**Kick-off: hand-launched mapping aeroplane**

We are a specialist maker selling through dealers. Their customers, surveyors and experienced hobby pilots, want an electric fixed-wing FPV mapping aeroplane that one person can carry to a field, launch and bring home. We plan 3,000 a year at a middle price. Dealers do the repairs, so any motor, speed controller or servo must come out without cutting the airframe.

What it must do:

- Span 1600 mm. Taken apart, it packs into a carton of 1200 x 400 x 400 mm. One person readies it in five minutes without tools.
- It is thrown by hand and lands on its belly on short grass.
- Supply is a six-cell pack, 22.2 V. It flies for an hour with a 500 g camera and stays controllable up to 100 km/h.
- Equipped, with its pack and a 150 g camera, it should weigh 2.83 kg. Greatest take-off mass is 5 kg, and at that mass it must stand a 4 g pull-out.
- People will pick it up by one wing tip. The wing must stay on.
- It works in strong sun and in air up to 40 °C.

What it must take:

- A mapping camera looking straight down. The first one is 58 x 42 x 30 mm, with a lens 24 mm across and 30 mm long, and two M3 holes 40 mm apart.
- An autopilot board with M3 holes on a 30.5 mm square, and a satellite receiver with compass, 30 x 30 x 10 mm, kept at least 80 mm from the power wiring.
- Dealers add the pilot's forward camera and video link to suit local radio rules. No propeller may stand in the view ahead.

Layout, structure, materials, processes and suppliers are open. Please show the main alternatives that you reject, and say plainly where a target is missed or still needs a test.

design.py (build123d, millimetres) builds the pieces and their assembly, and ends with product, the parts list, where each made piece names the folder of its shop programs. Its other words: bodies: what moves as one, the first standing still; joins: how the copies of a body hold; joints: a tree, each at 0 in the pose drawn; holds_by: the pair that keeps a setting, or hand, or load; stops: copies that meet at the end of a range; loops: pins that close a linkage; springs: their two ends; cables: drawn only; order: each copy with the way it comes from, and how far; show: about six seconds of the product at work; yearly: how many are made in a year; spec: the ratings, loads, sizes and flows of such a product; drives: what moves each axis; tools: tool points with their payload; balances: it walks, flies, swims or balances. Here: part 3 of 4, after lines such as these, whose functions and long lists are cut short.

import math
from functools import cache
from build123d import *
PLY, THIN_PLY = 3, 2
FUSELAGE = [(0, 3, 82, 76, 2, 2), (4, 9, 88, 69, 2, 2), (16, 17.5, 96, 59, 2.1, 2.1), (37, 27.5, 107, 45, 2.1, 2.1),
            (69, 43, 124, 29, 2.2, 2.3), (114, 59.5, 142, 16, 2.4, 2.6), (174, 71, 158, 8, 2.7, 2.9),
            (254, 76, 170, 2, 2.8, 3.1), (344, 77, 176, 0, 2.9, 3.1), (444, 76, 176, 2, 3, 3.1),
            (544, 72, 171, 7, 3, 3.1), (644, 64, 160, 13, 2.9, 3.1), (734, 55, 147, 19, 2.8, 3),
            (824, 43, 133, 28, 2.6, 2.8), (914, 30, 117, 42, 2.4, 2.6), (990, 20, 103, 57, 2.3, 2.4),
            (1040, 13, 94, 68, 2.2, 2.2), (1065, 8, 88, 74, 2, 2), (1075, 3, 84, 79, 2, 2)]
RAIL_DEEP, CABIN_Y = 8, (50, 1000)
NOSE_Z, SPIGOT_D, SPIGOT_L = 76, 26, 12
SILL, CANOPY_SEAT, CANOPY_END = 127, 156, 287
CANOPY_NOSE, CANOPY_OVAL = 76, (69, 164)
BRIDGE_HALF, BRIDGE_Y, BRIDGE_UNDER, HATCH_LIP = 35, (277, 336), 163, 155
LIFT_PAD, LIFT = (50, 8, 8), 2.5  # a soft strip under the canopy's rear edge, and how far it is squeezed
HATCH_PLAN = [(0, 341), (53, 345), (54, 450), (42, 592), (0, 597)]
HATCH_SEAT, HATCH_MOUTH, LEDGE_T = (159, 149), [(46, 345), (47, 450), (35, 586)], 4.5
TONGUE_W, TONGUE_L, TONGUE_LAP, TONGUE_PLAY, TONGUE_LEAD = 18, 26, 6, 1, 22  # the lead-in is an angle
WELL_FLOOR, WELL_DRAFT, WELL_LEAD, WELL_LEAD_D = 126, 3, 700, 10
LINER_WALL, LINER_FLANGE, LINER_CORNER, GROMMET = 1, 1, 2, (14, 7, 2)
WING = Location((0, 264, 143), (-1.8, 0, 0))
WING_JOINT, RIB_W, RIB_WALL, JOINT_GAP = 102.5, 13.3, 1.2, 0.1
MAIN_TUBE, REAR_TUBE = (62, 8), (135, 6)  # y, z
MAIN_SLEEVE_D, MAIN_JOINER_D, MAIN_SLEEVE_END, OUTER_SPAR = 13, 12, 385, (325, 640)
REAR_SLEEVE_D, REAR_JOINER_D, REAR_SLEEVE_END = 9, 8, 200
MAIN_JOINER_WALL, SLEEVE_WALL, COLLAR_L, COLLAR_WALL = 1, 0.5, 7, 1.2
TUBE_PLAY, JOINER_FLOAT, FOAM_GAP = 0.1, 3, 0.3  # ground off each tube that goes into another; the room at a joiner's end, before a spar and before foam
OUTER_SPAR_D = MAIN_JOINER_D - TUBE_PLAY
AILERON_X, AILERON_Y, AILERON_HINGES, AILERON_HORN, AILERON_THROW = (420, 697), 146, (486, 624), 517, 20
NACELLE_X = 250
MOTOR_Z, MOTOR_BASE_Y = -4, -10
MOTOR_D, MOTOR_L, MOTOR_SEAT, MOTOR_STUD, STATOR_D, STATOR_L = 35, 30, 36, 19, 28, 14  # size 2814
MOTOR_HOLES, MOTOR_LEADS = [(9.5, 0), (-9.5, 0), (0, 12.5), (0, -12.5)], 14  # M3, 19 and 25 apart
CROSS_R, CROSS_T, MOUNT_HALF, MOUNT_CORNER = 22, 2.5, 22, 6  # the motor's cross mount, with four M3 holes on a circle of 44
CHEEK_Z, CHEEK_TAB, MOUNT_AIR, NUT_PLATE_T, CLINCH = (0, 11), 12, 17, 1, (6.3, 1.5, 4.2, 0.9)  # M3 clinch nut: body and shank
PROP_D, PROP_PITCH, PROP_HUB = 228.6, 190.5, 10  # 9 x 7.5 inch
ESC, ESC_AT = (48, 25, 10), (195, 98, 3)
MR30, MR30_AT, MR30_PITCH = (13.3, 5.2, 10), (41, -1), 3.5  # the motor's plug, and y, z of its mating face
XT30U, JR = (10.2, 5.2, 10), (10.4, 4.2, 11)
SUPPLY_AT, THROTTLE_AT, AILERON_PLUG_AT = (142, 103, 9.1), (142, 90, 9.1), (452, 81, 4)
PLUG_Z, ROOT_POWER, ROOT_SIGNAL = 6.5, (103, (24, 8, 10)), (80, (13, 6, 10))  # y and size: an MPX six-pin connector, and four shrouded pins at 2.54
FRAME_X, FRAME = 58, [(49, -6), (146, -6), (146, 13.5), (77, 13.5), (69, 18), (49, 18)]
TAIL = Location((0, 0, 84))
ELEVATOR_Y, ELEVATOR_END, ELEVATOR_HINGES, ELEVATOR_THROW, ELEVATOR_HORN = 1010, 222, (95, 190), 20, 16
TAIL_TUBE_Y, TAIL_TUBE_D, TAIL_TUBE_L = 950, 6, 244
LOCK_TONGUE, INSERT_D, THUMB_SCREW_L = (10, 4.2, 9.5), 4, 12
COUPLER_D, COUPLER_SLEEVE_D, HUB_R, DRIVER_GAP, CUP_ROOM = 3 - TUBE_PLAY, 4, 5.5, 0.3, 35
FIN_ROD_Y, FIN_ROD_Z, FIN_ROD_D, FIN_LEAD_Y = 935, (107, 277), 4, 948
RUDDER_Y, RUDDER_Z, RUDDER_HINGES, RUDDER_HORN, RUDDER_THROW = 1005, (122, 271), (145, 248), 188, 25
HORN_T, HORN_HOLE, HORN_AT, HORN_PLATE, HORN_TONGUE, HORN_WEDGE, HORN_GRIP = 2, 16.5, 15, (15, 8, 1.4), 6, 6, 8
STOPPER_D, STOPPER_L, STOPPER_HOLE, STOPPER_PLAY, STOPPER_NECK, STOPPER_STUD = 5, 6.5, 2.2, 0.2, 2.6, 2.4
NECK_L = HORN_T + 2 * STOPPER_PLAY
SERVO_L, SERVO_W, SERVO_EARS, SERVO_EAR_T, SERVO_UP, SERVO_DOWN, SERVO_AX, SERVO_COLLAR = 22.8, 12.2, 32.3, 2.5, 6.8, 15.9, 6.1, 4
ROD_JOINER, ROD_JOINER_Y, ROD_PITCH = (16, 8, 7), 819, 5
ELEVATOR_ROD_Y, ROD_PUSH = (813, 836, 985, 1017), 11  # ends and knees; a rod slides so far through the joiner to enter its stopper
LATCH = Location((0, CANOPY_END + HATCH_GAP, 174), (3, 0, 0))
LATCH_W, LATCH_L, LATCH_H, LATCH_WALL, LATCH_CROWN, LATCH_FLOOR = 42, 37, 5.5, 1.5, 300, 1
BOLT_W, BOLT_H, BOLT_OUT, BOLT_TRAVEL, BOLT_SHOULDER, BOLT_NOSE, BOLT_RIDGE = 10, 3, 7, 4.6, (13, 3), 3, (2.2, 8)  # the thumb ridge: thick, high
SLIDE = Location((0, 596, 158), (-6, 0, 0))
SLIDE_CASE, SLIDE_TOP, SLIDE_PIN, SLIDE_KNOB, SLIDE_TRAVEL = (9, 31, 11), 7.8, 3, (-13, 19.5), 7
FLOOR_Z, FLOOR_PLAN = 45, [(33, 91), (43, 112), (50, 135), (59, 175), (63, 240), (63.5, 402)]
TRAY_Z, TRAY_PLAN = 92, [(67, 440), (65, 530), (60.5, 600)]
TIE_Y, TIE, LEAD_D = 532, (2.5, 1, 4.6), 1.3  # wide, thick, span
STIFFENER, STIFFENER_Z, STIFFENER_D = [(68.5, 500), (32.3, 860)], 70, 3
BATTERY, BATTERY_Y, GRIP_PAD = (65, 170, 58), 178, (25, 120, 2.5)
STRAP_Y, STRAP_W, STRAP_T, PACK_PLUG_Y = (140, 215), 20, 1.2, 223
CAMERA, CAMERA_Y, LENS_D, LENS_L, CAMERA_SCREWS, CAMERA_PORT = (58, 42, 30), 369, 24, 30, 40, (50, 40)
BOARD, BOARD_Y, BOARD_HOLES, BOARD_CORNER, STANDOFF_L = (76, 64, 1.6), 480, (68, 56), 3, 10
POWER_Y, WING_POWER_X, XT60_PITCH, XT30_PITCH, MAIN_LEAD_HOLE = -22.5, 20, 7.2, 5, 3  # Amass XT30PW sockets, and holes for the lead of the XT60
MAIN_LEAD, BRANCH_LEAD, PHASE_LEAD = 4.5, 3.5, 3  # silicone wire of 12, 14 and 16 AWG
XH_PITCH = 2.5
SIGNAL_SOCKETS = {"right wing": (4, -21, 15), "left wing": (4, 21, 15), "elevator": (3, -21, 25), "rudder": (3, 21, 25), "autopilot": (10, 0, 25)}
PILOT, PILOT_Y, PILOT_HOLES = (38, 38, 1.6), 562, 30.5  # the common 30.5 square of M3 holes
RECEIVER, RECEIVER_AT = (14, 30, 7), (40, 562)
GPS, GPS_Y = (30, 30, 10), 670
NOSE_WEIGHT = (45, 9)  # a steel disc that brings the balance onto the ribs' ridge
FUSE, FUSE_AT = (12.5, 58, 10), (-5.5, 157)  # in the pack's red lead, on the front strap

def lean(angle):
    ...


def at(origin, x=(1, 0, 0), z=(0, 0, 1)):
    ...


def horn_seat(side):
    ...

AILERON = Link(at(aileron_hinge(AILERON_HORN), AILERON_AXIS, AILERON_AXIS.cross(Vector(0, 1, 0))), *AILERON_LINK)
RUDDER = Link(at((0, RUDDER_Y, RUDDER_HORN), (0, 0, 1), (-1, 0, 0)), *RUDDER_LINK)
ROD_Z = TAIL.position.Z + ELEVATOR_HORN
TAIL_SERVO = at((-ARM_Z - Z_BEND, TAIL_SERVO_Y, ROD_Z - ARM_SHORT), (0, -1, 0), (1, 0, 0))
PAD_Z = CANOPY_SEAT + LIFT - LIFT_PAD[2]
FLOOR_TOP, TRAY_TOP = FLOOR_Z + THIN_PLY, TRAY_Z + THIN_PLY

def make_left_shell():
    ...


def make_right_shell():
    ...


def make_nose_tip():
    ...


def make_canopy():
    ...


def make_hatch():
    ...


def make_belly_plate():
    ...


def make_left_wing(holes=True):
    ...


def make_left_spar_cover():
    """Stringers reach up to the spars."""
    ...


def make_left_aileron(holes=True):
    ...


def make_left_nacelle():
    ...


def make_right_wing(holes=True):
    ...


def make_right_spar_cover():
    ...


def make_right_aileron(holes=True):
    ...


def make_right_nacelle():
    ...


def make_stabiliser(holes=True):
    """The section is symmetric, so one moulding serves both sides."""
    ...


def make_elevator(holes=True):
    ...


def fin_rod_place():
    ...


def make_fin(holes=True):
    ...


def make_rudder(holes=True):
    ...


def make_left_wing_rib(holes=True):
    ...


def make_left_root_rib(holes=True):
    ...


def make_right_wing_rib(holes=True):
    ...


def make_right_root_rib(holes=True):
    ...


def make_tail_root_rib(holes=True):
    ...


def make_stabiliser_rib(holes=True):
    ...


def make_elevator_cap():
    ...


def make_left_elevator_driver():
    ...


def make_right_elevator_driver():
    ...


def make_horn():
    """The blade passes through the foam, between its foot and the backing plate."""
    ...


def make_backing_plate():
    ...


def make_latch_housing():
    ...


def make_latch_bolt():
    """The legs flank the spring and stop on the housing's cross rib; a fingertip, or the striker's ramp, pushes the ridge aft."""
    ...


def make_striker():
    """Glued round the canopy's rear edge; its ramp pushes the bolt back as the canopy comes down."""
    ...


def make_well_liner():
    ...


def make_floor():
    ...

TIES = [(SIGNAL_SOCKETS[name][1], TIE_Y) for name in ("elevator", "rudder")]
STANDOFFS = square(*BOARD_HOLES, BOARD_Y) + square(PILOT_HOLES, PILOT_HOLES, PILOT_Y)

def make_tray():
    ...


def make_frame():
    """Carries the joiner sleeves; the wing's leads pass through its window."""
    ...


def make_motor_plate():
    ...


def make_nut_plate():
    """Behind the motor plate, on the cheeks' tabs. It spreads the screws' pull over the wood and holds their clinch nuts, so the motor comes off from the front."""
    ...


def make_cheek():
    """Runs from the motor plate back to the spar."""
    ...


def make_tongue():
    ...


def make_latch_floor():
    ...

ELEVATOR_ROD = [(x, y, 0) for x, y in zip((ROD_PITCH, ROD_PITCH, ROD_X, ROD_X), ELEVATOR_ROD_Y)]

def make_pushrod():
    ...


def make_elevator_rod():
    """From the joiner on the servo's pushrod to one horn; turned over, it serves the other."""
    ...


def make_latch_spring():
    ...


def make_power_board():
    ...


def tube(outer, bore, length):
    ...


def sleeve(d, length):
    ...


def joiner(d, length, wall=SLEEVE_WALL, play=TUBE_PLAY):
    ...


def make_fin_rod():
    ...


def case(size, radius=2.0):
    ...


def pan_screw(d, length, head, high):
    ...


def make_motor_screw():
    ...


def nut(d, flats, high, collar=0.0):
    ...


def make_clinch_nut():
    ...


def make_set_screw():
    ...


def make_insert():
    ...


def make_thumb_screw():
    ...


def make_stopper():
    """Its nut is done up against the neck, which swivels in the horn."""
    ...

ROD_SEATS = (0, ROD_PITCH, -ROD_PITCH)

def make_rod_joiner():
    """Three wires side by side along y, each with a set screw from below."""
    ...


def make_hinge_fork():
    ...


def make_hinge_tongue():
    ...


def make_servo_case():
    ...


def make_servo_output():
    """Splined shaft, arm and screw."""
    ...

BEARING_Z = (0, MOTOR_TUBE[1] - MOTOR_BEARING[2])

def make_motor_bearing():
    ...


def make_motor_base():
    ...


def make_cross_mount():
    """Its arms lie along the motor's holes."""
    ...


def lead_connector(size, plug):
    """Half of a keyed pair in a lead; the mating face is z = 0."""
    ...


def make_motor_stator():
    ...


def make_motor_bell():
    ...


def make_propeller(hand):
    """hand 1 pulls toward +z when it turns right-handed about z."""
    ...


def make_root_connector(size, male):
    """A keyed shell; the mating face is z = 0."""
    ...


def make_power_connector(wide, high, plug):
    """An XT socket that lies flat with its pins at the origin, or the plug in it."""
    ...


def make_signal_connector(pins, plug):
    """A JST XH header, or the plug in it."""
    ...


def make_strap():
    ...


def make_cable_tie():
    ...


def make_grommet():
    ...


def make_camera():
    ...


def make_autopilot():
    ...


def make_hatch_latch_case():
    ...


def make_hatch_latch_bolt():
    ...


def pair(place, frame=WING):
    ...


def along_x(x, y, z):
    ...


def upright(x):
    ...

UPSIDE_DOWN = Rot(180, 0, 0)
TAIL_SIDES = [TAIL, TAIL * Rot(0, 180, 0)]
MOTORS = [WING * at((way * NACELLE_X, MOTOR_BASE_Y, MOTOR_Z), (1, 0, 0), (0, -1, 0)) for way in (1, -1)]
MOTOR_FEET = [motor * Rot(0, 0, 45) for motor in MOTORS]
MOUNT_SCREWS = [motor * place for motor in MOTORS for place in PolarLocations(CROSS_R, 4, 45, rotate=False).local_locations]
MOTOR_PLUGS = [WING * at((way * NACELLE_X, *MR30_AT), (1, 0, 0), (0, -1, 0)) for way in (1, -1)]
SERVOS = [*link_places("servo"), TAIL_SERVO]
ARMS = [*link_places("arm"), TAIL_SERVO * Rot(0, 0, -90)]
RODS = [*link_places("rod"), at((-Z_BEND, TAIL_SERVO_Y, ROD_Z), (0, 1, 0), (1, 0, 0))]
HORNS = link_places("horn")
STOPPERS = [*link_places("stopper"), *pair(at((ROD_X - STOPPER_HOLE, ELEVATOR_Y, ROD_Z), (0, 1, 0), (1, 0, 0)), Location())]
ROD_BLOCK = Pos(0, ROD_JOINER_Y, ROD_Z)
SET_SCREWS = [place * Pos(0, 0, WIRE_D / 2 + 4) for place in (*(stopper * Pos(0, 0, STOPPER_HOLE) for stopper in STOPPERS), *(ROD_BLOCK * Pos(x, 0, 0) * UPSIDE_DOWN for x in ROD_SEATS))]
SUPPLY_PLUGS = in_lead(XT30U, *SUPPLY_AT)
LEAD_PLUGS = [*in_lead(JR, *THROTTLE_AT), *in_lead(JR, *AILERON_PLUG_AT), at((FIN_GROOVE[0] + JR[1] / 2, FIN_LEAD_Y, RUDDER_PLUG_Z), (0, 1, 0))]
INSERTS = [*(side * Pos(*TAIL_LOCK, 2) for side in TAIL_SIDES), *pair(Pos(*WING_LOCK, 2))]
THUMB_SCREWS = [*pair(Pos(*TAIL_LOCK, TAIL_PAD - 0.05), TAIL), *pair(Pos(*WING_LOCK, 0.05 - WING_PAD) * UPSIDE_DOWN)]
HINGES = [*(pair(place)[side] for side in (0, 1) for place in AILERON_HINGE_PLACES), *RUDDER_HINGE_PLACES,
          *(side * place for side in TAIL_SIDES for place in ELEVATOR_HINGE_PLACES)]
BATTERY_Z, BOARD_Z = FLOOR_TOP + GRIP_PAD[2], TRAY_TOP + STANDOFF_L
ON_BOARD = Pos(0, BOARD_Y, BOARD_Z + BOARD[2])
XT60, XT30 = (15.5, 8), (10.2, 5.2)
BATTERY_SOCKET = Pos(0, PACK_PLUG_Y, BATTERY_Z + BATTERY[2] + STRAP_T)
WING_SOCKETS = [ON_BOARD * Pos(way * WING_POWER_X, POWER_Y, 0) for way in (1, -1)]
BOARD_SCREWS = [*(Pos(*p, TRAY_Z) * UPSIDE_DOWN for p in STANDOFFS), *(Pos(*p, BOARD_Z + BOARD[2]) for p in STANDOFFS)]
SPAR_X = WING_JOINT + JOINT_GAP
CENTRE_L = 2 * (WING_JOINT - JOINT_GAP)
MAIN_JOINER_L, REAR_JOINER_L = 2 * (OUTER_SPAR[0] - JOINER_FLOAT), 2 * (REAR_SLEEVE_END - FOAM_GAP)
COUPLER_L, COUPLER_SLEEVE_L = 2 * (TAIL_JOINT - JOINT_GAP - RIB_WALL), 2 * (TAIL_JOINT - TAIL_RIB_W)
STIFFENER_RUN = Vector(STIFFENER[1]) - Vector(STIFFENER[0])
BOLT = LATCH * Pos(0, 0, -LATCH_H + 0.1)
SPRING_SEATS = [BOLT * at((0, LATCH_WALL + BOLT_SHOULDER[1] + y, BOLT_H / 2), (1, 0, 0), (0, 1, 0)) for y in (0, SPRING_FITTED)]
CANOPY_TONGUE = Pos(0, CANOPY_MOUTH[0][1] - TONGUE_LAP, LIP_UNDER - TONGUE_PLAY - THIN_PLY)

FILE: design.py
HATCH_TONGUE = Pos(0, HATCH_MOUTH[0][1] - TONGUE_LAP, HATCH_LIP - TONGUE_PLAY - THIN_PLY)
CANOPY_PIVOT, HATCH_PIVOT = (0, CANOPY_NOSE, SILL), (0, HATCH_PLAN[0][1], FUSELAGE[8][2])
LID_TIP, LID_WAY = 12, Vector(0, 1, lean(20)).normalized()
PACK_PIVOT, PACK_TIP = (0, 300, -150), 18  # the pack goes in tail first, under the bridge, and is swung down and forward


def root_places(connector, side):
    return pair(at((WING_JOINT + side * JOINT_GAP, connector[0], PLUG_Z), (0, 0, 1), (side, 0, 0)))


def signal_places(pins):
    return [ON_BOARD * Pos(x, y, 0) for count, x, y in SIGNAL_SOCKETS.values() if count == pins]


if __name__ == "__main__":
    assembly = Compound(children=[
        Location() * make_left_shell(),  # Left shell-1
        Location() * make_right_shell(),  # Right shell-1
        Location() * make_nose_tip(),  # Nose tip-1
        at((0, CABIN_Y[0], NOSE_Z), (1, 0, 0), (0, 1, 0)) * tube(NOSE_WEIGHT[0], 0, NOSE_WEIGHT[1]),  # Nose weight-1
        Location() * make_belly_plate(),  # Belly plate-1
        Location() * make_canopy(),  # Canopy-1
        Location() * make_hatch(),  # Hatch-1
        *[place * make_tongue() for place in (CANOPY_TONGUE, HATCH_TONGUE)],  # Tongue
        LATCH * make_latch_housing(),  # Latch housing-1
        LATCH * Pos(0, 0, -LATCH_H - LATCH_FLOOR) * make_latch_floor(),  # Latch floor-1
        LATCH * make_striker(),  # Striker-1
        Pos(0, CANOPY_END - 1 - LIFT_PAD[1] / 2, PAD_Z) * case(LIFT_PAD, 1),  # Lift pad-1
        BOLT * make_latch_bolt(),  # Latch bolt-1
        SPRING_SEATS[0] * make_latch_spring(),  # Latch spring-1
        SLIDE * make_hatch_latch_case(),  # Hatch latch case-1
        SLIDE * make_hatch_latch_bolt(),  # Hatch latch bolt-1
        Location() * make_well_liner(),  # Well liner-1
        Pos(0, 0, FLOOR_Z) * make_floor(),  # Floor-1
        Pos(0, 0, TRAY_Z) * make_tray(),  # Tray-1
        *[upright(x) * make_frame() for x in (FRAME_X, -FRAME_X - PLY)],  # Frame
        *[place * sleeve(STIFFENER_D, STIFFENER_RUN.length) for place in pair(at((*STIFFENER[0], STIFFENER_Z), (0, 0, 1), STIFFENER_RUN), Location())],  # Stiffener
        WING * along_x(-CENTRE_L / 2, *MAIN_TUBE) * sleeve(MAIN_SLEEVE_D, CENTRE_L),  # Main sleeve-1
        WING * along_x(-CENTRE_L / 2, *REAR_TUBE) * sleeve(REAR_SLEEVE_D, CENTRE_L),  # Rear sleeve-1
        WING * along_x(-MAIN_JOINER_L / 2, *MAIN_TUBE) * joiner(MAIN_JOINER_D, MAIN_JOINER_L, MAIN_JOINER_WALL),  # Main joiner-1
        WING * along_x(-REAR_JOINER_L / 2, *REAR_TUBE) * joiner(REAR_JOINER_D, REAR_JOINER_L),  # Rear joiner-1
        WING * make_left_root_rib(),  # Left root rib-1
        WING * make_right_root_rib(),  # Right root rib-1
        *[place * make_root_connector(ROOT_POWER[1], False) for place in root_places(ROOT_POWER, -1)],  # Root socket
        *[place * make_root_connector(ROOT_SIGNAL[1], False) for place in root_places(ROOT_SIGNAL, -1)],  # Root signal socket
        WING * make_left_wing(),  # Left wing-1
        WING * make_right_wing(),  # Right wing-1
        WING * make_left_spar_cover(),  # Left spar cover-1
        WING * make_right_spar_cover(),  # Right spar cover-1
        WING * make_left_wing_rib(),  # Left wing rib-1
        WING * make_right_wing_rib(),  # Right wing rib-1
        *[place * make_root_connector(ROOT_POWER[1], True) for place in root_places(ROOT_POWER, 1)],  # Root plug
        *[place * make_root_connector(ROOT_SIGNAL[1], True) for place in root_places(ROOT_SIGNAL, 1)],  # Root signal plug
        *[place * sleeve(MAIN_SLEEVE_D, MAIN_SLEEVE_END - SPAR_X) for place in pair(along_x(SPAR_X, *MAIN_TUBE))],  # Main spar
        *[place * tube(OUTER_SPAR_D, MAIN_JOINER_D - 2 * SLEEVE_WALL, OUTER_SPAR[1] - OUTER_SPAR[0]) for place in pair(along_x(OUTER_SPAR[0], *MAIN_TUBE))],  # Outer spar
        *[place * sleeve(REAR_SLEEVE_D, REAR_SLEEVE_END - SPAR_X) for place in pair(along_x(SPAR_X, *REAR_TUBE))],  # Rear spar
        WING * make_left_aileron(),  # Left aileron-1
        WING * make_right_aileron(),  # Right aileron-1
        WING * make_left_nacelle(),  # Left nacelle-1
        WING * make_right_nacelle(),  # Right nacelle-1
        *[motor * Pos(0, 0, -CROSS_T - PLY) * make_motor_plate() for motor in MOTORS],  # Motor plate
        *[motor * Pos(0, 0, -CROSS_T - PLY - NUT_PLATE_T) * make_nut_plate() for motor in MOTORS],  # Nut plate
        *[place * Pos(0, 0, -CROSS_T - PLY - NUT_PLATE_T) * UPSIDE_DOWN * make_clinch_nut() for place in MOUNT_SCREWS],  # Mount nut
        *[place * pan_screw(3, 10, 5.6, 2.4) for place in MOUNT_SCREWS],  # Mount screw
        *[foot * make_cross_mount() for foot in MOTOR_FEET],  # Cross mount
        *[foot * Pos(*hole, -CROSS_T) * UPSIDE_DOWN * make_motor_screw() for foot in MOTOR_FEET for hole in MOTOR_HOLES],  # Motor screw
        *[place * lead_connector(MR30, True) for place in MOTOR_PLUGS],  # Motor plug
        *[place * UPSIDE_DOWN * lead_connector(MR30, False) for place in MOTOR_PLUGS],  # Motor socket
        *[upright(way * NACELLE_X + x) * make_cheek() for way in (1, -1) for x in (-MOUNT_HALF, MOUNT_HALF - PLY)],  # Cheek
        *[foot * make_motor_base() for foot in MOTOR_FEET],  # Motor base
        *[motor * Pos(0, 0, z) * make_motor_bearing() for motor in MOTORS for z in BEARING_Z],  # Motor bearing
        *[motor * make_motor_stator() for motor in MOTORS],  # Motor stator
        *[motor * make_motor_bell() for motor in MOTORS],  # Motor bell
        MOTORS[0] * Pos(0, 0, MOTOR_SEAT) * make_propeller(1),  # Left propeller-1
        MOTORS[1] * Pos(0, 0, MOTOR_SEAT) * make_propeller(-1),  # Right propeller-1
        *[motor * Pos(0, 0, MOTOR_SEAT + PROP_HUB) * tube(10, 5.3, 1) for motor in MOTORS],  # Propeller washer
        *[motor * Pos(0, 0, MOTOR_SEAT + PROP_HUB + 1) * nut(5, 8, 4.7, 1.5) for motor in MOTORS],  # Propeller nut
        *[place * case(ESC) for place in pair(Pos(*ESC_AT))],  # Speed controller
        *[place * lead_connector(XT30U, True) for place in SUPPLY_PLUGS],  # Controller plug
        *[place * UPSIDE_DOWN * lead_connector(XT30U, False) for place in SUPPLY_PLUGS],  # Controller socket
        *[place * lead_connector(JR, True) for place in LEAD_PLUGS],  # Lead plug
        *[place * UPSIDE_DOWN * lead_connector(JR, False) for place in LEAD_PLUGS],  # Lead socket
        *[side * make_tail_root_rib() for side in TAIL_SIDES],  # Tail root rib
        *[side * make_stabiliser_rib() for side in TAIL_SIDES],  # Stabiliser rib
        *[place * make_insert() for place in INSERTS],  # Insert
        *[side * make_stabiliser() for side in TAIL_SIDES],  # Stabiliser
        *[side * make_elevator() for side in TAIL_SIDES],  # Elevator
        *[side * make_elevator_cap() for side in TAIL_SIDES],  # Elevator cap
        TAIL * make_left_elevator_driver(),  # Left elevator driver-1
        TAIL * make_right_elevator_driver(),  # Right elevator driver-1
        TAIL * along_x(-COUPLER_L / 2, ELEVATOR_Y, 0) * tube(COUPLER_D, 0, COUPLER_L),  # Elevator coupler-1
        TAIL * along_x(-COUPLER_SLEEVE_L / 2, ELEVATOR_Y, 0) * sleeve(COUPLER_SLEEVE_D, COUPLER_SLEEVE_L),  # Coupler sleeve-1
        TAIL * along_x(-TAIL_TUBE_L / 2, TAIL_TUBE_Y, 0) * joiner(TAIL_TUBE_D, TAIL_TUBE_L, play=0),  # Tail joiner-1
        *[place * make_thumb_screw() for place in THUMB_SCREWS],  # Thumb screw
        Location() * make_fin(),  # Fin-1
        fin_rod_place() * make_fin_rod(),  # Fin rod-1
        Location() * make_rudder(),  # Rudder-1
        *[place * make_hinge_fork() for place in HINGES],  # Hinge fork
        *[place * make_hinge_tongue() for place in HINGES],  # Hinge tongue
        *[place * make_horn() for place in HORNS],  # Horn
        *[place * horn_seat(1) * make_backing_plate() for place in HORNS],  # Backing plate
        *[place * make_servo_case() for place in SERVOS],  # Servo case
        *[place * make_servo_output() for place in ARMS],  # Servo output
        *[place * make_pushrod() for place in RODS],  # Pushrod
        ROD_BLOCK * make_rod_joiner(),  # Rod joiner-1
        *[Location((0, 0, ROD_Z), (0, turn, 0)) * make_elevator_rod() for turn in (0, 180)],  # Elevator rod
        *[place * make_stopper() for place in STOPPERS],  # Rod stopper
        *[place * Pos(0, 0, -NECK_L) * UPSIDE_DOWN * nut(2, 4, 1.6) for place in STOPPERS],  # Stopper nut
        *[place * make_set_screw() for place in SET_SCREWS],  # Set screw
        Pos(0, BATTERY_Y, FLOOR_TOP) * case(GRIP_PAD),  # Grip pad-1
        Pos(0, BATTERY_Y, BATTERY_Z) * case(BATTERY, 4),  # Battery-1
        *[Pos(0, y, FLOOR_Z) * make_strap() for y in STRAP_Y],  # Strap
        Pos(0, CAMERA_Y, FLOOR_TOP) * make_camera(),  # Camera-1
        *[Pos(*p, TRAY_TOP) * tube(6, 3, STANDOFF_L) for p in STANDOFFS],  # Standoff
        *[place * pan_screw(3, 6, 5.6, 2.4) for place in BOARD_SCREWS],  # Board screw
        *[Pos(way * CAMERA_SCREWS / 2, CAMERA_Y, FLOOR_Z) * UPSIDE_DOWN * pan_screw(3, 6, 5.6, 2.4) for way in (1, -1)],  # Screw
        Pos(0, BOARD_Y, BOARD_Z) * make_power_board(),  # Power board-1
        BATTERY_SOCKET * make_power_connector(*XT60, False),  # Battery socket-1
        BATTERY_SOCKET * make_power_connector(*XT60, True),  # Battery plug-1
        Pos(*FUSE_AT, BATTERY_Z + BATTERY[2] + STRAP_T) * case(FUSE),  # Main fuse-1
        *[place * make_power_connector(*XT30, False) for place in WING_SOCKETS],  # Wing power socket
        *[place * make_power_connector(*XT30, True) for place in WING_SOCKETS],  # Wing power plug
        *[place * make_signal_connector(4, False) for place in signal_places(4)],  # Wing signal socket
        *[place * make_signal_connector(4, True) for place in signal_places(4)],  # Wing signal plug
        *[place * make_signal_connector(3, False) for place in signal_places(3)],  # Servo socket
        *[place * make_signal_connector(3, True) for place in signal_places(3)],  # Servo plug
        signal_places(10)[0] * make_signal_connector(10, False),  # Autopilot socket-1
        signal_places(10)[0] * make_signal_connector(10, True),  # Autopilot plug-1
        Pos(0, PILOT_Y, BOARD_Z) * make_autopilot(),  # Autopilot-1
        Pos(*RECEIVER_AT, TRAY_TOP) * case(RECEIVER),  # Receiver-1
        Pos(0, GPS_Y, WELL_FLOOR + LINER_WALL) * case(GPS, 4),  # Satellite receiver-1
        Pos(0, WELL_LEAD, WELL_FLOOR + LINER_WALL) * make_grommet(),  # Grommet-1
        *[Pos(*p, TRAY_Z - LEAD_D) * make_cable_tie() for p in TIES],  # Cable tie
    ])

# ---------------------------------------------------------------- the product
def point(place):
    return [round(v, 3) for v in place.position]


def axis(place, way="z_dir"):
    return [round(v, 6) for v in getattr(Plane(place), way)]


def made(name, material, finish, **more):
    return {"folder": name.lower().replace(" ", "_"), "material": material, "finish": finish, **more}


def bought(name, material, finish, grams, **more):
    return {"bought": name, "material": material, "finish": finish, "grams": grams, **more}


def carbon(d, bore, length, finish=""):
    name = (f"carbon fibre tube {d:g} x {bore:g}" if bore else f"carbon fibre rod {d:g}") + finish
    return bought(f"{name}, {length:.0f} long", "carbon fibre", "black plastic", round(1.55e-3 * math.pi / 4 * (d * d - bore * bore) * length, 1))


def thread(male, d, pitch, start, end):
    return {"male": male, "d": d, "pitch": pitch, "from": list(start), "to": list(end)}


def copies(name, *numbers):
    return [f"{name}-{n}" for n in numbers]


def put(names, way=None, travel=40, **more):
    return {"put": names.split(", ") if isinstance(names, str) else names, **({"from": list(way), "travel": travel} if way else {}), **more}


def hinge(name, on, moves, place, way="z_dir", **more):
    return {"name": name, "type": "hinge", "on": on, "moves": moves, "at": point(place), "axis": axis(place, way), **more}


def lid(name, pivot, drawn):
    """With its bolt drawn, a lid is tipped up about its tongue and taken away aft."""
    return {"name": name, "type": "turn-slide", "on": "frame", "moves": name, "at": list(pivot), "axis": [round(v, 6) for v in LID_WAY], "about": [1, 0, 0],
            "range": {"slide": [0, 60], "turn": [0, LID_TIP]}, "after": {f"{name} bolt": drawn, f"{name}.turn": LID_TIP}, "loose": True}


def lead(d, finish, corners):
    """A cable along straight runs, bent at each corner on a radius of nearly four diameters."""
    corners = [Vector(c) for c in corners]
    ways = [(b - a).normalized() for a, b in zip(corners, corners[1:])]
    through = [(corners[0], ways[0])]
    for corner, before, after in zip(corners[1:], ways, ways[1:]):
        short = max(3.8 * d * lean(before.get_angle(after) / 2), 2)
        through += [(corner - before * short, before), (corner + after * short, after)]
    through.append((corners[-1], ways[-1]))
    return {"d": d, "finish": finish, "through": [["frame", [round(v, 2) for v in p], [round(v, 4) for v in way]] for p, way in through]}


POLES = (("red rubber", -1), ("black rubber", 1))


def supply(d, apart, corners):
    """Plus and minus, side by side."""
    return [lead(d, finish, [Vector(c) + Vector(pole * apart / 2, 0, 0) for c in corners]) for finish, pole in POLES]


def servo_lead(corners, across=(-1, 0, 0), signals=1, spread=()):
    """Ground, 5 V and the signals, side by side. spread: the way across at the first corners of a lead from the board, where the cores keep the pitch of its plug."""
    corners, colours = [Vector(c) for c in corners], ("black", "red", "orange", "white")[:2 + signals]
    steps = [Vector(across) * LEAD_D for _ in corners]
    for end, before in ((0, 1), (-1, -2)):
        way = (corners[end] - corners[before]).normalized()
        steps[end] -= way * steps[end].dot(way)
    steps[:len(spread)] = [Vector(way) * XH_PITCH for way in spread]
    return [lead(LEAD_D, f"{colour} plastic", [c + step * (k - (len(colours) - 1) / 2) for c, step in zip(corners, steps)]) for k, colour in enumerate(colours)]


def side_leads(way):
    """From the power board through the root connectors to one wing's controller, motor and servo."""
    def wing(x, y, z):
        return (WING * Pos(way * x, y, z)).position

    def through(before, size, place, after, beside=0.0):
        """The ways of the two leads of a pair of plugs; each has a straight end."""
        x, y, z = place[0], place[1] + beside, place[2] - size[1] / 2
        return [*before, wing(x - size[2], y, z)], [wing(x + size[2], y, z), *after]

    top, (power_y, size), (signal_y, _) = ON_BOARD.position.Z, ROOT_POWER, ROOT_SIGNAL
    inboard, outboard, esc_in, esc_out = WING_JOINT - JOINT_GAP - size[2], SPAR_X + size[2], ESC_AT[0] - ESC[0] / 2, ESC_AT[0] + ESC[0] / 2
    leads = []
    for finish, pole in POLES:
        offset = way * pole * XT30_PITCH / 2
        x, y, z = way * (WING_POWER_X + offset), power_y + offset, top + XT30[1] / 2
        runs = [[(x, BOARD_Y + POWER_Y - 13.6, z), (x, 420, z), wing(WING_POWER_X + offset, y, PLUG_Z), wing(inboard, y, PLUG_Z)],
                *through([wing(outboard, y, PLUG_Z)], XT30U, SUPPLY_AT, [wing(esc_in, y, PLUG_Z)], offset)]
        leads += [lead(BRANCH_LEAD, finish, run) for run in runs]
    _, x, y = SIGNAL_SOCKETS["left wing"]
    servo, (_, throttle_y, _), (_, aileron_y, aileron_z) = (AILERON.servo * Pos(SERVO_AX, 0, 4 - SERVO_DOWN)).position, THROTTLE_AT, AILERON_PLUG_AT
    low = aileron_z - JR[1] / 2
    root = [(way * x, BOARD_Y + y, top + 9.8), (way * x, BOARD_Y + y, 129), (way * 10, 395, 129), wing(10, signal_y, PLUG_Z), wing(inboard, signal_y, PLUG_Z)]
    spread = [RIGHT, RIGHT]
    if way > 0:  # both sockets have the same pins, so the left lead makes half a turn on its way to the root
        root[2:2] = [Vector(root[1]) * (1 - share) + Vector(root[2]) * share for share in (0.4, 0.7)]
        spread += [UP, LEFT]
    throttle = through([wing(outboard, signal_y + 3, PLUG_Z), wing(outboard + 4, signal_y + 3, PLUG_Z), wing(outboard + 14, throttle_y, PLUG_Z)],
                       JR, THROTTLE_AT, [wing(esc_in, throttle_y, PLUG_Z)])
    aileron = through([wing(outboard, signal_y - 1, PLUG_Z), wing(esc_out + 50, signal_y - 1, PLUG_Z), wing(AILERON_X[0], aileron_y, low)],
                      JR, AILERON_PLUG_AT, [wing(servo.X, aileron_y, low), wing(*servo)])
    leads += [*servo_lead(root, (way, 1, 0), 2, spread), *(lead(LEAD_D, "white plastic", run) for run in throttle), *(core for run in aileron for core in servo_lead(run, (-way, 1, 0)))]
    plug_y, plug_z = MR30_AT
    for k, finish in enumerate(("red rubber", "yellow rubber", "black rubber"), -1):
        x, y, z = NACELLE_X + k * MR30_PITCH, ESC_AT[1] + k * MR30_PITCH, MOTOR_Z - MOTOR_LEADS
        leads += [lead(PHASE_LEAD, finish, [wing(x, MOTOR_BASE_Y - 4, z), wing(x, 2, z), wing(x, plug_y - MR30[2] - 4, plug_z), wing(x, plug_y - MR30[2], plug_z)]),
                  lead(PHASE_LEAD, finish, [wing(x, plug_y + MR30[2], plug_z), wing(x, 76, plug_z), wing(x, y, 6), wing(esc_out, y, 6)])]
    return leads


def fuselage_leads():
    top = ON_BOARD.position.Z
    pilot, plug = top + 4.5, {name: (x, BOARD_Y + y, top + 9.8) for name, (_, x, y) in SIGNAL_SOCKETS.items()}
    elevator, rudder = ((place * Pos(SERVO_AX, 0, 4 - SERVO_DOWN)).position for place in (TAIL_SERVO, RUDDER.servo))
    pack, gps = BATTERY_Z + BATTERY[2], WELL_FLOOR + LINER_WALL + 5
    xt, power, fin = BATTERY_SOCKET.position.Z + XT60[1] / 2, BOARD_Y + POWER_Y, LEAD_PLUGS[-1].position

    def aft(name):
        """Down through the tray's window, tied under the tray and taped to the belly, clear of the compass."""
        x, y, _ = plug[name]
        behind, tied, belly = BOARD_Y + BOARD[1] / 2 + 4.5, TRAY_Z - LEAD_D / 2, 25
        return [plug[name], (x, y, 128), (x, behind, 128), (x, behind, tied), (x, TIE_Y + 8, tied), (x, TIE_Y + 38, belly), (x, 687, belly)]

    ribbon = [plug["autopilot"], (*plug["autopilot"][:2], 128), (0, PILOT_Y - 16, 128), (0, PILOT_Y - 16, pilot)]
    pole, pack_plug, fuse = XT60_PITCH / 2, PACK_PLUG_Y - 21.8, [FUSE_AT[1] + way * FUSE[1] / 2 for way in (-1, 1)]
    pack_leads = [("black rubber", [(pole, 104, pack), (pole, 116, xt), (pole, pack_plug, xt)]),
                  ("red rubber", [(-pole, 104, pack), (-pole, 116, xt), (-pole, fuse[0], xt)]), ("red rubber", [(-pole, fuse[1], xt), (-pole, pack_plug, xt)])]
    return [*(lead(MAIN_LEAD, finish, run) for finish, run in pack_leads),
            *supply(MAIN_LEAD, XT60_PITCH, [(0, PACK_PLUG_Y + 2, xt), (0, 300, xt), (0, 390, top + 19), (0, power, top + 19), (0, power, top)]),
            *servo_lead([*aft("elevator"), (elevator.X, elevator.Y - 9, 38), (elevator.X, elevator.Y - 9, elevator.Z), elevator], spread=[RIGHT]),
            *servo_lead([*aft("rudder"), (20, 742, 36), (18, 780, 88), (fin.X, 860, 92), (fin.X, 885, ROD_Z), (fin.X, fin.Y, ROD_Z), fin - Vector(0, 0, JR[2])], spread=[RIGHT]),
            *servo_lead([fin + Vector(0, 0, JR[2]), (rudder.X, fin.Y - 1, rudder.Z), rudder]),
            *supply(LEAD_D, -XH_PITCH, ribbon), *(lead(LEAD_D, "grey plastic", [(x, y, z) for _, y, z in ribbon]) for x in (-6.25, 6.25)),
            lead(2, "black plastic", [(0, GPS_Y + GPS[1] / 2, gps), (0, WELL_LEAD, gps), (0, WELL_LEAD, 110), (0, 635, 110), (0, 605, 126), (0, PILOT_Y + 16, 126), (0, PILOT_Y + 16, pilot)]),
            lead(LEAD_D, "white plastic", [(16, PILOT_Y, pilot), (16, PILOT_Y, 120), (*RECEIVER_AT, 120), (*RECEIVER_AT, TRAY_TOP + RECEIVER[2])]),
            *supply(LEAD_D, 2, [(-16, PILOT_Y, pilot), (-16, PILOT_Y, 122), (-45, 535, 122), (-45, 410, 112), (-22, CAMERA_Y, 102), (-22, CAMERA_Y, FLOOR_TOP + CAMERA[2])])]


UP, DOWN, LEFT, RIGHT, FORE, AFT = (0, 0, 1), (0, 0, -1), (1, 0, 0), (-1, 0, 0), (0, -1, 0), (0, 1, 0)
WING_UP, WING_AFT = Plane(WING).z_dir, Plane(WING).y_dir
SIDES = ((1, "Left", "left", LEFT, RIGHT), (2, "Right", "right", RIGHT, LEFT))


def horn_steps(n):
    way = Plane(HORNS[n - 1]).z_dir
    return [put(f"Horn-{n}", -way, 20), put(f"Backing plate-{n}", way, 10)]


def stopper_steps(n):
    way = Plane(STOPPERS[n - 1]).z_dir
    return [put(f"Rod stopper-{n}", way, 10), put(f"Stopper nut-{n}", -way, 6)]


def set_screw_step(n):
    return put(f"Set screw-{n}", Plane(STOPPERS[n - 1]).z_dir, 8)


def hinge_steps(numbers, way):
    return [put([f"Hinge fork-{n}", f"Hinge tongue-{n}"], way, 20) for n in numbers]


def mated(name, n):
    return [f"{name} socket-{n}", f"{name} plug-{n}"]


def wing_steps(n, side, low, out, inward):
    """The rib comes with the wing's harness on its plugs, which is laid in before the cover; controller and servo go in after it, through its windows."""
    both, four, leaf = (2 * n - 1, 2 * n), range(4 * n - 3, 4 * n + 1), Plane(HINGES[2 * n - 2]).x_dir
    return [{"group": f"{low} wing rib", "steps": [put(f"{side} wing rib-1"), put(f"Insert-{n + 2}", WING_UP, 25), put([f"Root plug-{n}", f"Root signal plug-{n}"], out, 25)]},
            {"group": f"{low} nut plate", "steps": [put(f"Nut plate-{n}"), put(copies("Mount nut", *four), WING_AFT, 10)]},
            {"group": f"{low} motor mount", "steps": [put(f"Motor plate-{n}"), put(f"@{low} nut plate", WING_AFT, 10), put(copies("Cheek", *both), WING_AFT, 15)]},
            {"group": f"{low} motor", "steps": [put([f"Motor base-{n}", *copies("Motor bearing", *both), f"Motor stator-{n}", f"Motor bell-{n}"]),
                                                put(f"Cross mount-{n}", WING_AFT, 10), put(copies("Motor screw", *four), WING_AFT, 15)]},
            {"group": f"{low} spar", "steps": [put(f"Main spar-{n}"), put(f"Outer spar-{n}", out, 60)]},
            {"group": f"{low} aileron", "steps": [put(f"{side} aileron-1"), *horn_steps(n), *stopper_steps(n), *hinge_steps(both, -leaf)]},
            {"group": f"{low} wing", "steps": [put(f"{side} wing-1"), put(f"@{low} spar", -WING_UP), put(f"Rear spar-{n}", -WING_UP), put(f"@{low} wing rib", inward, 30),
                                               put(f"{side} spar cover-1", -WING_UP), put(f"@{low} motor mount", -WING_AFT, 80), put(f"{side} nacelle-1", WING_UP),
                                               put(f"@{low} motor", -WING_AFT), put(copies("Mount screw", *four), -WING_AFT, 70),
                                               put(f"Speed controller-{n}", -WING_UP), put([f"Servo case-{n}", f"Servo output-{n}"], -WING_UP),
                                               *(put(mated(*pair), -WING_UP) for pair in (("Motor", n), ("Controller", n), ("Lead", n), ("Lead", n + 2))),
                                               put(f"@{low} aileron", leaf, 70), put(f"Pushrod-{n}", in_place="threaded"), set_screw_step(n)]},
            put(f"@{low} wing", out, 290), put(f"Thumb screw-{n + 2}", -WING_UP, 20),
            put(f"{side} propeller-1", -WING_AFT), put(f"Propeller washer-{n}", -WING_AFT, 15), put(f"Propeller nut-{n}", -WING_AFT, 15)]


def elevator_link_steps():
    """Servo and joiner go in through the belly's port, and the rods from aft through their slots. Each rod is pushed on through the joiner while its stopper is fitted."""
    (x0, y0, _), (x1, y1, _) = ELEVATOR_ROD[1:3]
    steps = [{"group": "elevator servo", "steps": [put("Servo case-4, Servo output-4"), put("Pushrod-4", in_place="threaded")]},
             put("@elevator servo", path=[[17, 0, 0], [0, 0, -100]]), put("Rod joiner-1", path=[[0, 11, 0], [0, 0, -20], [0, -20, 0], [0, 0, -70]]), put("Set screw-6", DOWN, 80)]
    for n, _, _, out, inward in SIDES:
        steps += [put(f"Elevator rod-{n}", path=[[0, ROD_PUSH, 0], [out[0] * (x1 - x0), y1 - y0, 0]]),
                  put(f"Rod stopper-{n + 3}", out, 10, aside={f"Elevator rod-{n}": [0, -ROD_PUSH, 0]}), put(f"Stopper nut-{n + 3}", inward, 6),
                  set_screw_step(n + 3), put(f"Set screw-{n + 6}", DOWN, 80)]
    return steps


def stabiliser_steps(n, side, low, out, inward):
    return [{"group": f"{low} elevator", "steps": [put(f"Elevator-{n}"), put(f"Elevator cap-{n}", inward, 15), *hinge_steps((5 + 2 * n, 6 + 2 * n), FORE)]},
            {"group": f"{low} stabiliser", "steps": [put(f"Stabiliser rib-{n}"), put(f"Insert-{n}", UP, 10), put(f"Stabiliser-{n}", out, 20), put(f"@{low} elevator", AFT, 25)]},
            put(f"@{low} stabiliser", out, 90), put(f"Thumb screw-{n}", UP, 20)]


def side_joins(n, side):
    wing, shell_half = f"{side} wing-1", f"{side} shell-1"
    glued = [(shell_half, f"Frame-{n}"), (shell_half, f"Stiffener-{n}"), (shell_half, f"{side} root rib-1"), (shell_half, f"Tail root rib-{n}"),
             *((shell_half, f"{piece}-1") for piece in ("Floor", "Tray", "Nose weight", "Nose tip", "Belly plate", "Well liner", "Fin", "Latch floor", "Coupler sleeve", "Main sleeve", "Rear sleeve")),
             (shell_half, "Lift pad-1"), (f"{side} root rib-1", f"Root socket-{n}"), (f"{side} root rib-1", f"Root signal socket-{n}"),
             (f"{side} root rib-1", "Main sleeve-1"), (f"{side} root rib-1", "Rear sleeve-1"),
             *((wing, f"{piece}-{n}") for piece in ("Main spar", "Outer spar", "Rear spar", "Speed controller", "Motor socket", "Controller socket", "Lead socket", "Servo case")),
             *((f"{side} spar cover-1", f"{piece}-{n}") for piece in ("Main spar", "Outer spar", "Rear spar")),
             (wing, f"Lead socket-{n + 2}"), (f"Motor plate-{n}", f"Nut plate-{n}"), (f"{side} wing rib-1", f"Root signal plug-{n}"),
             *((wing, f"{side} {piece}-1") for piece in ("spar cover", "wing rib", "nacelle")),
             (f"Main spar-{n}", f"Outer spar-{n}"), (f"{side} wing rib-1", f"Root plug-{n}"), (f"{side} wing rib-1", f"Main spar-{n}"), (f"{side} wing rib-1", f"Rear spar-{n}"),
             (f"{side} aileron-1", f"Horn-{n}"), (f"{side} aileron-1", f"Backing plate-{n}"),
             (f"Stabiliser-{n}", f"Stabiliser rib-{n}"), (f"Elevator-{n}", f"Elevator cap-{n}"), (f"{side} elevator driver-1", "Elevator coupler-1")]
    for k in (2 * n - 1, 2 * n):
        glued += [(wing, f"Cheek-{k}"), (f"Motor plate-{n}", f"Cheek-{k}"), (wing, f"Hinge fork-{k}"), (f"{side} aileron-1", f"Hinge tongue-{k}"),
                  (f"Stabiliser-{n}", f"Hinge fork-{k + 6}"), (f"Elevator-{n}", f"Hinge tongue-{k + 6}")]
    glued += [("Fin-1", f"Hinge fork-{n + 4}"), ("Rudder-1", f"Hinge tongue-{n + 4}")]
    return [*([a, b, "glue"] for a, b in glued), [f"Cable tie-{n}", "Tray-1", "tie"],
            *([f"Mount nut-{k}", f"Nut plate-{n}", "press"] for k in range(4 * n - 3, 4 * n + 1)),
            [f"Insert-{n}", f"Stabiliser rib-{n}", "press"], [f"Insert-{n + 2}", f"{side} wing rib-1", "press"],  # knurled and set in hot
            [f"Strap-{n}", "Battery-1", "tie"], [f"Strap-{n}", "Floor-1", "tie"]]  # drawn tight and closed by hook and loop


def link_copies(*numbers):
    return [f"{piece}-{n}" for n in numbers for piece in ("Rod stopper", "Stopper nut", "Set screw")]


GREY, BLACK = "#5c6067 plastic", "#2a2c30 plastic"
SERVO = "hobby servo micro 13 g, metal gears, 4.8 to 6 V, 0.18 N m"
OUTRUNNER = "brushless outrunner motor 2814, 510 KV, 22.2 V, 30 A, shaft 5"
PIN_HINGE, HATCH_LATCH = "nylon hinge point 3 with steel pin, cut to 28", "spring hatch latch 31 x 9, bolt 3"
GROUND, LINED = ", ground to -0.04", ", wrapped on a mandrel to +0.05 in the bore"
LEAD_CONNECTORS = [("Battery", "XT60 connector pair, keyed, 60 A", "yellow plastic", 4), ("Motor", "MR30 connector pair, three poles, keyed, 30 A", "yellow plastic", 1.1),
                   ("Controller", "XT30U connector pair, keyed, 30 A", "yellow plastic", 1.1), ("Lead", "servo connector pair, 3 pins at 2.54, keyed, 3 A", "black plastic", 0.4),
                   ("Root", "MPX six-pin connector pair, keyed, 35 A on three pins a pole", "black plastic", 3),
                   ("Root signal", "shrouded connector pair, 4 pins at 2.54, keyed, 3 A", "black plastic", 0.6)]
CONNECTORS = [("Wing power", "XT30 connector pair, keyed, 30 A", "yellow plastic", 1.5, (1, 2)),
              ("Wing signal", "JST XH connector pair, 4 pins, keyed, 3 A", "white plastic", 0.4, (1, 2)), ("Servo", "JST XH connector pair, 3 pins, keyed, 3 A", "white plastic", 0.3, (1, 2)),
              ("Autopilot", "JST XH connector pair, 10 pins, keyed, 3 A", "white plastic", 0.8, (1,))]
SURFACES = [("left aileron", HINGES[0], AILERON_THROW, 1.35), ("right aileron", HINGES[2], AILERON_THROW, 1.35), ("rudder", HINGES[4], RUDDER_THROW, 1.15),
            ("elevator", HINGES[6], ELEVATOR_THROW, 1.45)]  # name, a hinge, throw, horn over servo arm
SERVO_STALL, SERVO_SPEED = 0.18, 600
WING_LIFT, LIFT_X = 98, 380  # newtons on each wing at 5 kg and 4 g, and where they act
SURFACE_AXIS = {"left aileron": -1, "right aileron": -1, "rudder": 1, "elevator": -1}  # a positive angle raises an aileron or the elevator

product = {
    "name": "Twin-motor mapping aeroplane, 1600 mm",
    "yearly": 3000,
    "pieces": {
        **{name: made(name, "foam", "white plastic") for name in (
            "Left shell", "Right shell", "Nose tip", "Belly plate", "Canopy", "Hatch", "Left wing", "Right wing", "Left spar cover", "Right spar cover",
            "Left aileron", "Right aileron", "Left nacelle", "Right nacelle", "Stabiliser", "Elevator", "Fin", "Rudder")},
        **{name: made(name, "ASA", GREY) for name in (
            "Left root rib", "Right root rib", "Left wing rib", "Right wing rib", "Tail root rib", "Stabiliser rib", "Elevator cap", "Left elevator driver",
            "Right elevator driver", "Latch housing", "Latch floor")},
        "Striker": made("Striker", "ASA", "white plastic"),
        "Well liner": made("Well liner", "ASA", "#8d9094 plastic"),
        "Latch bolt": made("Latch bolt", "acetal (POM)", GREY),
        "Horn": made("Horn", "PA6-GF30", GREY), "Backing plate": made("Backing plate", "PA6-GF30", GREY),
        **{name: made(name, "plywood", "plywood") for name in ("Floor", "Tray", "Frame", "Motor plate", "Cheek", "Tongue")},
        "Nut plate": made("Nut plate", "aluminium 5052-H32", "plain aluminium"),
        "Pushrod": made("Pushrod", "stainless spring steel 301", "stainless steel"),
        "Elevator rod": made("Elevator rod", "stainless spring steel 301", "stainless steel"),
        "Latch spring": made("Latch spring", "stainless steel 304", "stainless steel"),
        "Power board": made("Power board", "FR4", "green plastic"),
        "Main sleeve": carbon(MAIN_SLEEVE_D, MAIN_JOINER_D, CENTRE_L, LINED), "Rear sleeve": carbon(REAR_SLEEVE_D, REAR_JOINER_D, CENTRE_L, LINED),
        "Main joiner": carbon(MAIN_JOINER_D - TUBE_PLAY, MAIN_JOINER_D - 2 * MAIN_JOINER_WALL, MAIN_JOINER_L, GROUND),
        "Rear joiner": carbon(REAR_JOINER_D - TUBE_PLAY, REAR_JOINER_D - 2 * SLEEVE_WALL, REAR_JOINER_L, GROUND),
        "Main spar": carbon(MAIN_SLEEVE_D, MAIN_JOINER_D, MAIN_SLEEVE_END - SPAR_X, LINED), "Rear spar": carbon(REAR_SLEEVE_D, REAR_JOINER_D, REAR_SLEEVE_END - SPAR_X, LINED),
        "Outer spar": carbon(OUTER_SPAR_D, MAIN_JOINER_D - 2 * SLEEVE_WALL, OUTER_SPAR[1] - OUTER_SPAR[0], GROUND),
        "Tail joiner": carbon(TAIL_TUBE_D, TAIL_TUBE_D - 2 * SLEEVE_WALL, TAIL_TUBE_L),
        "Coupler sleeve": carbon(COUPLER_SLEEVE_D, COUPLER_SLEEVE_D - 2 * SLEEVE_WALL, COUPLER_SLEEVE_L, LINED), "Elevator coupler": carbon(COUPLER_D, 0, COUPLER_L, GROUND),
        "Stiffener": carbon(STIFFENER_D, STIFFENER_D - 2 * SLEEVE_WALL, STIFFENER_RUN.length), "Fin rod": carbon(FIN_ROD_D, 0, FIN_ROD_Z[1] - FIN_ROD_Z[0]),
        "Motor base": bought(OUTRUNNER, "aluminium", "black anodised", 12.6, threads=[thread(False, 3, 0.5, (*hole, 0), (*hole, 4.5)) for hole in MOTOR_HOLES]),
        "Motor bearing": bought(OUTRUNNER, "bearing steel", "steel", 1.2),
        "Motor stator": bought(OUTRUNNER, "copper on silicon steel", "copper", 45),
        "Motor bell": bought(OUTRUNNER, "aluminium and steel", "plain aluminium", 45, threads=[thread(True, 5, 0.8, (0, 0, MOTOR_SEAT + 6), (0, 0, MOTOR_SEAT + MOTOR_STUD))]),
        "Cross mount": bought("cross mount for a 2814 motor, holes 19 and 25, and 44", "aluminium", "black anodised", 4.6),
        "Motor screw": {"bought": "ISO10642 M3x6"}, "Mount screw": {"bought": "ISO7045 M3x10"}, "Mount nut": {"bought": "CLINCH M3"},
        **{f"{name} {half}": bought(kind, "PA6", finish, grams) for name, kind, finish, grams in LEAD_CONNECTORS for half in ("socket", "plug")},
        "Left propeller": bought("propeller 9 x 7.5, right-hand", "PA6-GF30", "#d9dadb plastic", 16),
        "Right propeller": bought("propeller 9 x 7.5, left-hand", "PA6-GF30", "#d9dadb plastic", 16),
        "Propeller washer": {"bought": "ISO7089 M5"}, "Propeller nut": {"bought": "ISO7040 M5"},
        "Speed controller": bought("brushless speed controller 30 A, 25.2 V, with brake and low-voltage cut-off", "circuit board in heat-shrink sleeve", "black plastic", 28),
        "Servo case": bought(SERVO, "PA6-GF30", "black plastic", 12), "Servo output": bought(SERVO, "brass and acetal", "white plastic", 1),
        "Hinge fork": bought(PIN_HINGE, "PA6", "white plastic", 0.15), "Hinge tongue": bought(PIN_HINGE, "PA6", "white plastic", 0.1),
        "Rod stopper": bought("linkage stopper for 1.5 wire, neck 2.6, M2 stud", "brass", "nickel", 0.9,
                              threads=[thread(False, 3, 0.5, (0, 0, STOPPER_L), (0, 0, STOPPER_HOLE)), thread(True, 2, 0.4, (0, 0, -NECK_L), (0, 0, -NECK_L - STOPPER_STUD))]),
        "Rod joiner": bought("pushrod joiner for three 1.5 wires, M3 set screws", "aluminium", "plain aluminium", 2,
                             threads=[thread(False, 3, 0.5, (x, 0, -1 - ROD_JOINER[2] / 2), (x, 0, 0)) for x in ROD_SEATS]),
        "Stopper nut": {"bought": "ISO4032 M2"}, "Set screw": {"bought": "ISO4026 M3x4"},
        "Screw": {"bought": "ISO7045 M3x6"}, "Insert": {"bought": "INSERT M3x4"},
        "Board screw": bought("nylon pan head screw M3 x 6", "PA6", "white plastic", 0.1, threads=[thread(True, 3, 0.5, (0, 0, 0), (0, 0, -6))]),
        "Thumb screw": bought("nylon thumb screw M3 x 12, knurled head 8", "PA6", BLACK, 0.3, threads=[thread(True, 3, 0.5, (0, 0, 0), (0, 0, -THUMB_SCREW_L))]),
        "Standoff": bought("nylon round spacer M3 x 10, threaded, outside 6", "PA6", "white plastic", 0.25, threads=[thread(False, 3, 0.5, (0, 0, 0), (0, 0, STANDOFF_L))]),
        "Hatch latch case": bought(HATCH_LATCH, "PA6", BLACK, 2.5), "Hatch latch bolt": bought(HATCH_LATCH, "steel", "blackened steel", 2),
        **{f"{name} {half}": bought(kind, "PA6", finish, grams) for name, kind, finish, grams, _ in CONNECTORS for half in ("socket", "plug")},
        "Battery": bought("lithium polymer battery 6S 22.2 V 10 Ah, 15 C, with balance lead", "lithium polymer cells", "#2b4f9e plastic", 1350),
        "Strap": bought("hook-and-loop strap 20 x 340", "fabric", "black fabric", 4.5),
        "Lift pad": bought("self-adhesive strip of soft polyurethane foam 50 x 8 x 8, 8 kPa", "foam", "dark grey foam", 0.2),
        "Grip pad": bought("self-adhesive hook-and-loop pad 25 x 120", "fabric", "black fabric", 2),
        "Main fuse": bought("slow fuse 60 A, 32 V, MIDI size, bolted to lugs in a heat-shrink sleeve", "fuse in heat-shrink sleeve", "black plastic", 18),
        "Nose weight": bought("steel disc 45 x 9, zinc-plated", "steel", "steel", 112),
        "Cable tie": bought("cable tie 2.5 x 100, nylon, 80 N", "PA6", "white plastic", 0.3, flexible=True),
        "Grommet": bought("rubber grommet for a 10 mm hole, 10 x 7, 1 mm panel", "rubber", "black rubber", 0.65, flexible=True),
        "Camera": bought("mapping camera 5 V 2 W, lens down", "aluminium", "black anodised", 150,
                         threads=[thread(False, 3, 0.5, (way * CAMERA_SCREWS / 2, 0, 0), (way * CAMERA_SCREWS / 2, 0, 5)) for way in (1, -1)]),
        "Autopilot": bought("flight controller 5 V 1 W with gyros, accelerometers and barometer, holes 30.5", "FR4", "black plastic", 12),
        "Receiver": bought("radio receiver 2.4 GHz, 6 channels, 5 V", "ABS", "black plastic", 6),
        "Satellite receiver": bought("satellite receiver with compass, 5 V", "ABS", "black plastic", 20),
    },
    "bodies": {
        "frame": ["Left shell-1", "Right shell-1"],
        **{f"{low} propeller": [f"Motor bell-{n}", f"{side} propeller-1", f"Propeller washer-{n}", f"Propeller nut-{n}"] for n, side, low, *_ in SIDES},
        **{f"{low} aileron": [f"{side} aileron-1", f"Horn-{n}", f"Backing plate-{n}", *copies("Hinge tongue", 2 * n - 1, 2 * n)] for n, side, low, *_ in SIDES},
        "rudder": ["Rudder-1", "Horn-3", "Backing plate-3", *copies("Hinge tongue", 5, 6)],
        "elevator": ["Elevator coupler-1", "Left elevator driver-1", "Right elevator driver-1", *copies("Elevator cap", 1, 2), *copies("Elevator", 1, 2), *copies("Hinge tongue", 7, 8, 9, 10)],
        **{f"{name} arm": [f"Servo output-{n}"] for n, (name, *_) in enumerate(SURFACES, 1)},
        **{f"{name} rod": [f"Pushrod-{n}", *link_copies(n)] for n, (name, *_) in enumerate(SURFACES[:3], 1)},
        "elevator rod": ["Pushrod-4", "Rod joiner-1", *copies("Elevator rod", 1, 2), *link_copies(4, 5), *copies("Set screw", 6, 7, 8)],
        "canopy": ["Canopy-1", "Tongue-1", "Striker-1"], "canopy bolt": ["Latch bolt-1"],
        "hatch": ["Hatch-1", "Tongue-2", "Hatch latch case-1"], "hatch bolt": ["Hatch latch bolt-1"],
    },
    # The nose tip and the servos are only tacked, and controllers and sockets in a lead are taped: they are unplugged and pulled out to be changed
    # Steel screws in metal and the stoppers' nuts are set with threadlocker
    "joins": [
        *(join for n, side, *_ in SIDES for join in side_joins(n, side)),
        *([a, b, "glue"] for a, b in (
            ("Left shell-1", "Right shell-1"), ("Right shell-1", "Servo case-4"), ("Fin-1", "Servo case-3"), ("Rudder-1", "Horn-3"), ("Rudder-1", "Backing plate-3"),
            ("Latch housing-1", "Latch floor-1"), ("Canopy-1", "Tongue-1"), ("Hatch-1", "Tongue-2"), ("Hatch-1", "Hatch latch case-1"),
            ("Canopy-1", "Striker-1"), ("Fin-1", "Lead socket-5"), ("Grip pad-1", "Floor-1"))),
        ["Battery socket-1", "Strap-2", "rests"],  # the pair is lifted on its leads to be parted
        ["Main fuse-1", "Strap-1", "glue"],  # by hook tape, which peels off when the strap is opened
        ["Receiver-1", "Tray-1", "glue"], ["Satellite receiver-1", "Well liner-1", "glue"],  # by foam tape
        ["Fin-1", "Fin rod-1", "overmould"],
        *([f"{name} socket-{n}", "Power board-1", "solder"] for name, *_, numbers in CONNECTORS for n in numbers),
    ],
    # Wings and stabiliser halves pull off their joiners once their thumb screws are out; they are listed with the frame
    "joints": [
        *(hinge(f"{low} propeller", "frame", f"{low} propeller", MOTORS[n - 1]) for n, _, low, *_ in SIDES),
        *(hinge(name, "frame", name, place * Rot(90 * -SURFACE_AXIS[name], 0, 0), range=[-throw, throw]) for name, place, throw, _ in SURFACES),
        *(hinge(f"{name} servo", "frame", f"{name} arm", place) for (name, *_), place in zip(SURFACES, ARMS)),
        *(hinge(f"{name} rod", f"{name} arm", f"{name} rod", place) for (name, *_), place in zip(SURFACES, RODS)),
        {"name": "canopy bolt", "type": "slide", "on": "frame", "moves": "canopy bolt", "at": point(BOLT), "axis": axis(BOLT, "y_dir"), "range": [0, BOLT_TRAVEL]},
        # A lid is held by its tongue and its sprung bolt, and lies loose only while the bolt is drawn
        lid("hatch", HATCH_PIVOT, -SLIDE_TRAVEL), lid("canopy", CANOPY_PIVOT, BOLT_TRAVEL),
        {"name": "hatch bolt", "type": "slide", "on": "hatch", "moves": "hatch bolt", "at": point(SLIDE), "axis": axis(SLIDE, "y_dir"), "range": [-SLIDE_TRAVEL, 0],
         "holds_by": ["Hatch latch case-1", "Hatch latch bolt-1"]},
    ],
    "stops": [*({"joint": "canopy bolt", "at": end, "between": ["Latch bolt-1", "Latch housing-1"]} for end in (0, BOLT_TRAVEL)),
              *({"joint": "hatch bolt", "at": end, "between": ["Hatch latch bolt-1", "Hatch latch case-1"]} for end in (0, -SLIDE_TRAVEL))],
    "loops": [{"between": [f"{name} rod", name], "at": point(place * Pos(0, 0, -STOPPER_PLAY - HORN_T / 2)), "axis": axis(place)} for (name, *_), place in zip(SURFACES, STOPPERS)],
    "springs": [{"copy": "Latch spring-1", "from": ["canopy bolt", point(SPRING_SEATS[0])], "to": ["frame", point(SPRING_SEATS[1])]}],
    "drives": [
        *({"joint": f"{low} propeller", "by": [f"Motor stator-{n}", f"Motor bell-{n}"], "rated": 0.4, "peak": 0.55, "speed": 67800} for n, _, low, *_ in SIDES),
        *({"joint": name, "by": [f"Servo case-{n}", f"Servo output-{n}"], "rated": round(SERVO_STALL * ratio / 3, 2), "peak": round(SERVO_STALL * ratio, 2),
           "speed": round(SERVO_SPEED / ratio)} for n, (name, _, _, ratio) in enumerate(SURFACES, 1)),
    ],
    "tools": [{"on": "Floor-1", "at": [0, CAMERA_Y, FLOOR_TOP], "payload_kg": 0.5}],
    "balances": True,
    # Rails: 22.2 V, 60 A from the battery through a slow 60 A fuse and the XT60 plug under the canopy, which is the isolator, a lead of 12 AWG and the board's shunt. Behind a 3 A fuse,
    # one step-down converter gives the servos 5 V, 3 A, and another gives the autopilot, its receivers and the camera 5 V, 1 A.
    # Motors: each has a 30 A sensorless controller in its wing, fed in 14 AWG through a 30 A blade fuse, an XT30 plug, the root's MPX plug with three pins a pole (35 A)
    # and an XT30U plug at the controller; three leads of 16 AWG with an MR30 plug. The controllers cut off before the cells are flat; the pack is charged and balanced outside the aircraft.
    # Throttles and aileron servos: 5 V, ground and two signals by the four-pin plug and the root's signal plug, then a servo plug at the controller and at the servo.
    # Elevator and rudder servos: a three-pin plug each on the board; the rudder's lead has a servo plug in the fin.
    # Autopilot: ground (pin 5), 5 V (pin 6), volts, amps and six outputs by the ten-pin ribbon. Satellite receiver, radio receiver and camera: a lead each to the autopilot.
    # Cores: black is ground, red plus, orange a servo's signal and white a throttle.
    # There is no stop button: the radio's arming switch and failsafe cut both throttles. Encoders are the servos' potentiometers.
    "cables": [*fuselage_leads(), *side_leads(1), *side_leads(-1)],
    "order": [
        {"group": "floor", "steps": [put("Floor-1"), put("Grip pad-1", UP, 10), put(copies("Strap", 1, 2), in_place="threaded")]},  # the straps stay open until the pack is in
        {"group": "tray", "steps": [put("Tray-1"), put(copies("Standoff", *range(1, 9)), UP, 15), put(copies("Board screw", *range(1, 9)), DOWN, 15)]},
        {"group": "left shell", "steps": [put("Left shell-1"), put("Frame-1, Stiffener-1", RIGHT, 80)]},
        put("Right shell-1"), put("Frame-2, Stiffener-2", LEFT, 80), put("Nose weight-1", LEFT, 80), put("@floor", LEFT, 80), put("@tray", LEFT, 80),
        put("@left shell", LEFT, 90), put("Nose tip-1", FORE), put("Belly plate-1", DOWN), put("Well liner-1", UP, 45), put("Satellite receiver-1", UP, 45), put("Grommet-1", UP, 45),
        put("Main sleeve-1, Rear sleeve-1, Coupler sleeve-1", LEFT, 220),
        *(step for n, side, low, out, inward in SIDES for step in (
            {"group": f"{low} root rib", "steps": [put(f"{side} root rib-1"), put([f"Root socket-{n}", f"Root signal socket-{n}"], inward, 25)]},
            put(f"@{low} root rib", out, 30), put(f"Tail root rib-{n}", out, 20))),
        put("Elevator coupler-1", LEFT, 110), put("Left elevator driver-1", LEFT, 20), put("Right elevator driver-1", RIGHT, 20),
        *elevator_link_steps(),
        {"group": "rudder", "steps": [put("Rudder-1"), *horn_steps(3), *stopper_steps(3), *hinge_steps((5, 6), FORE)]},
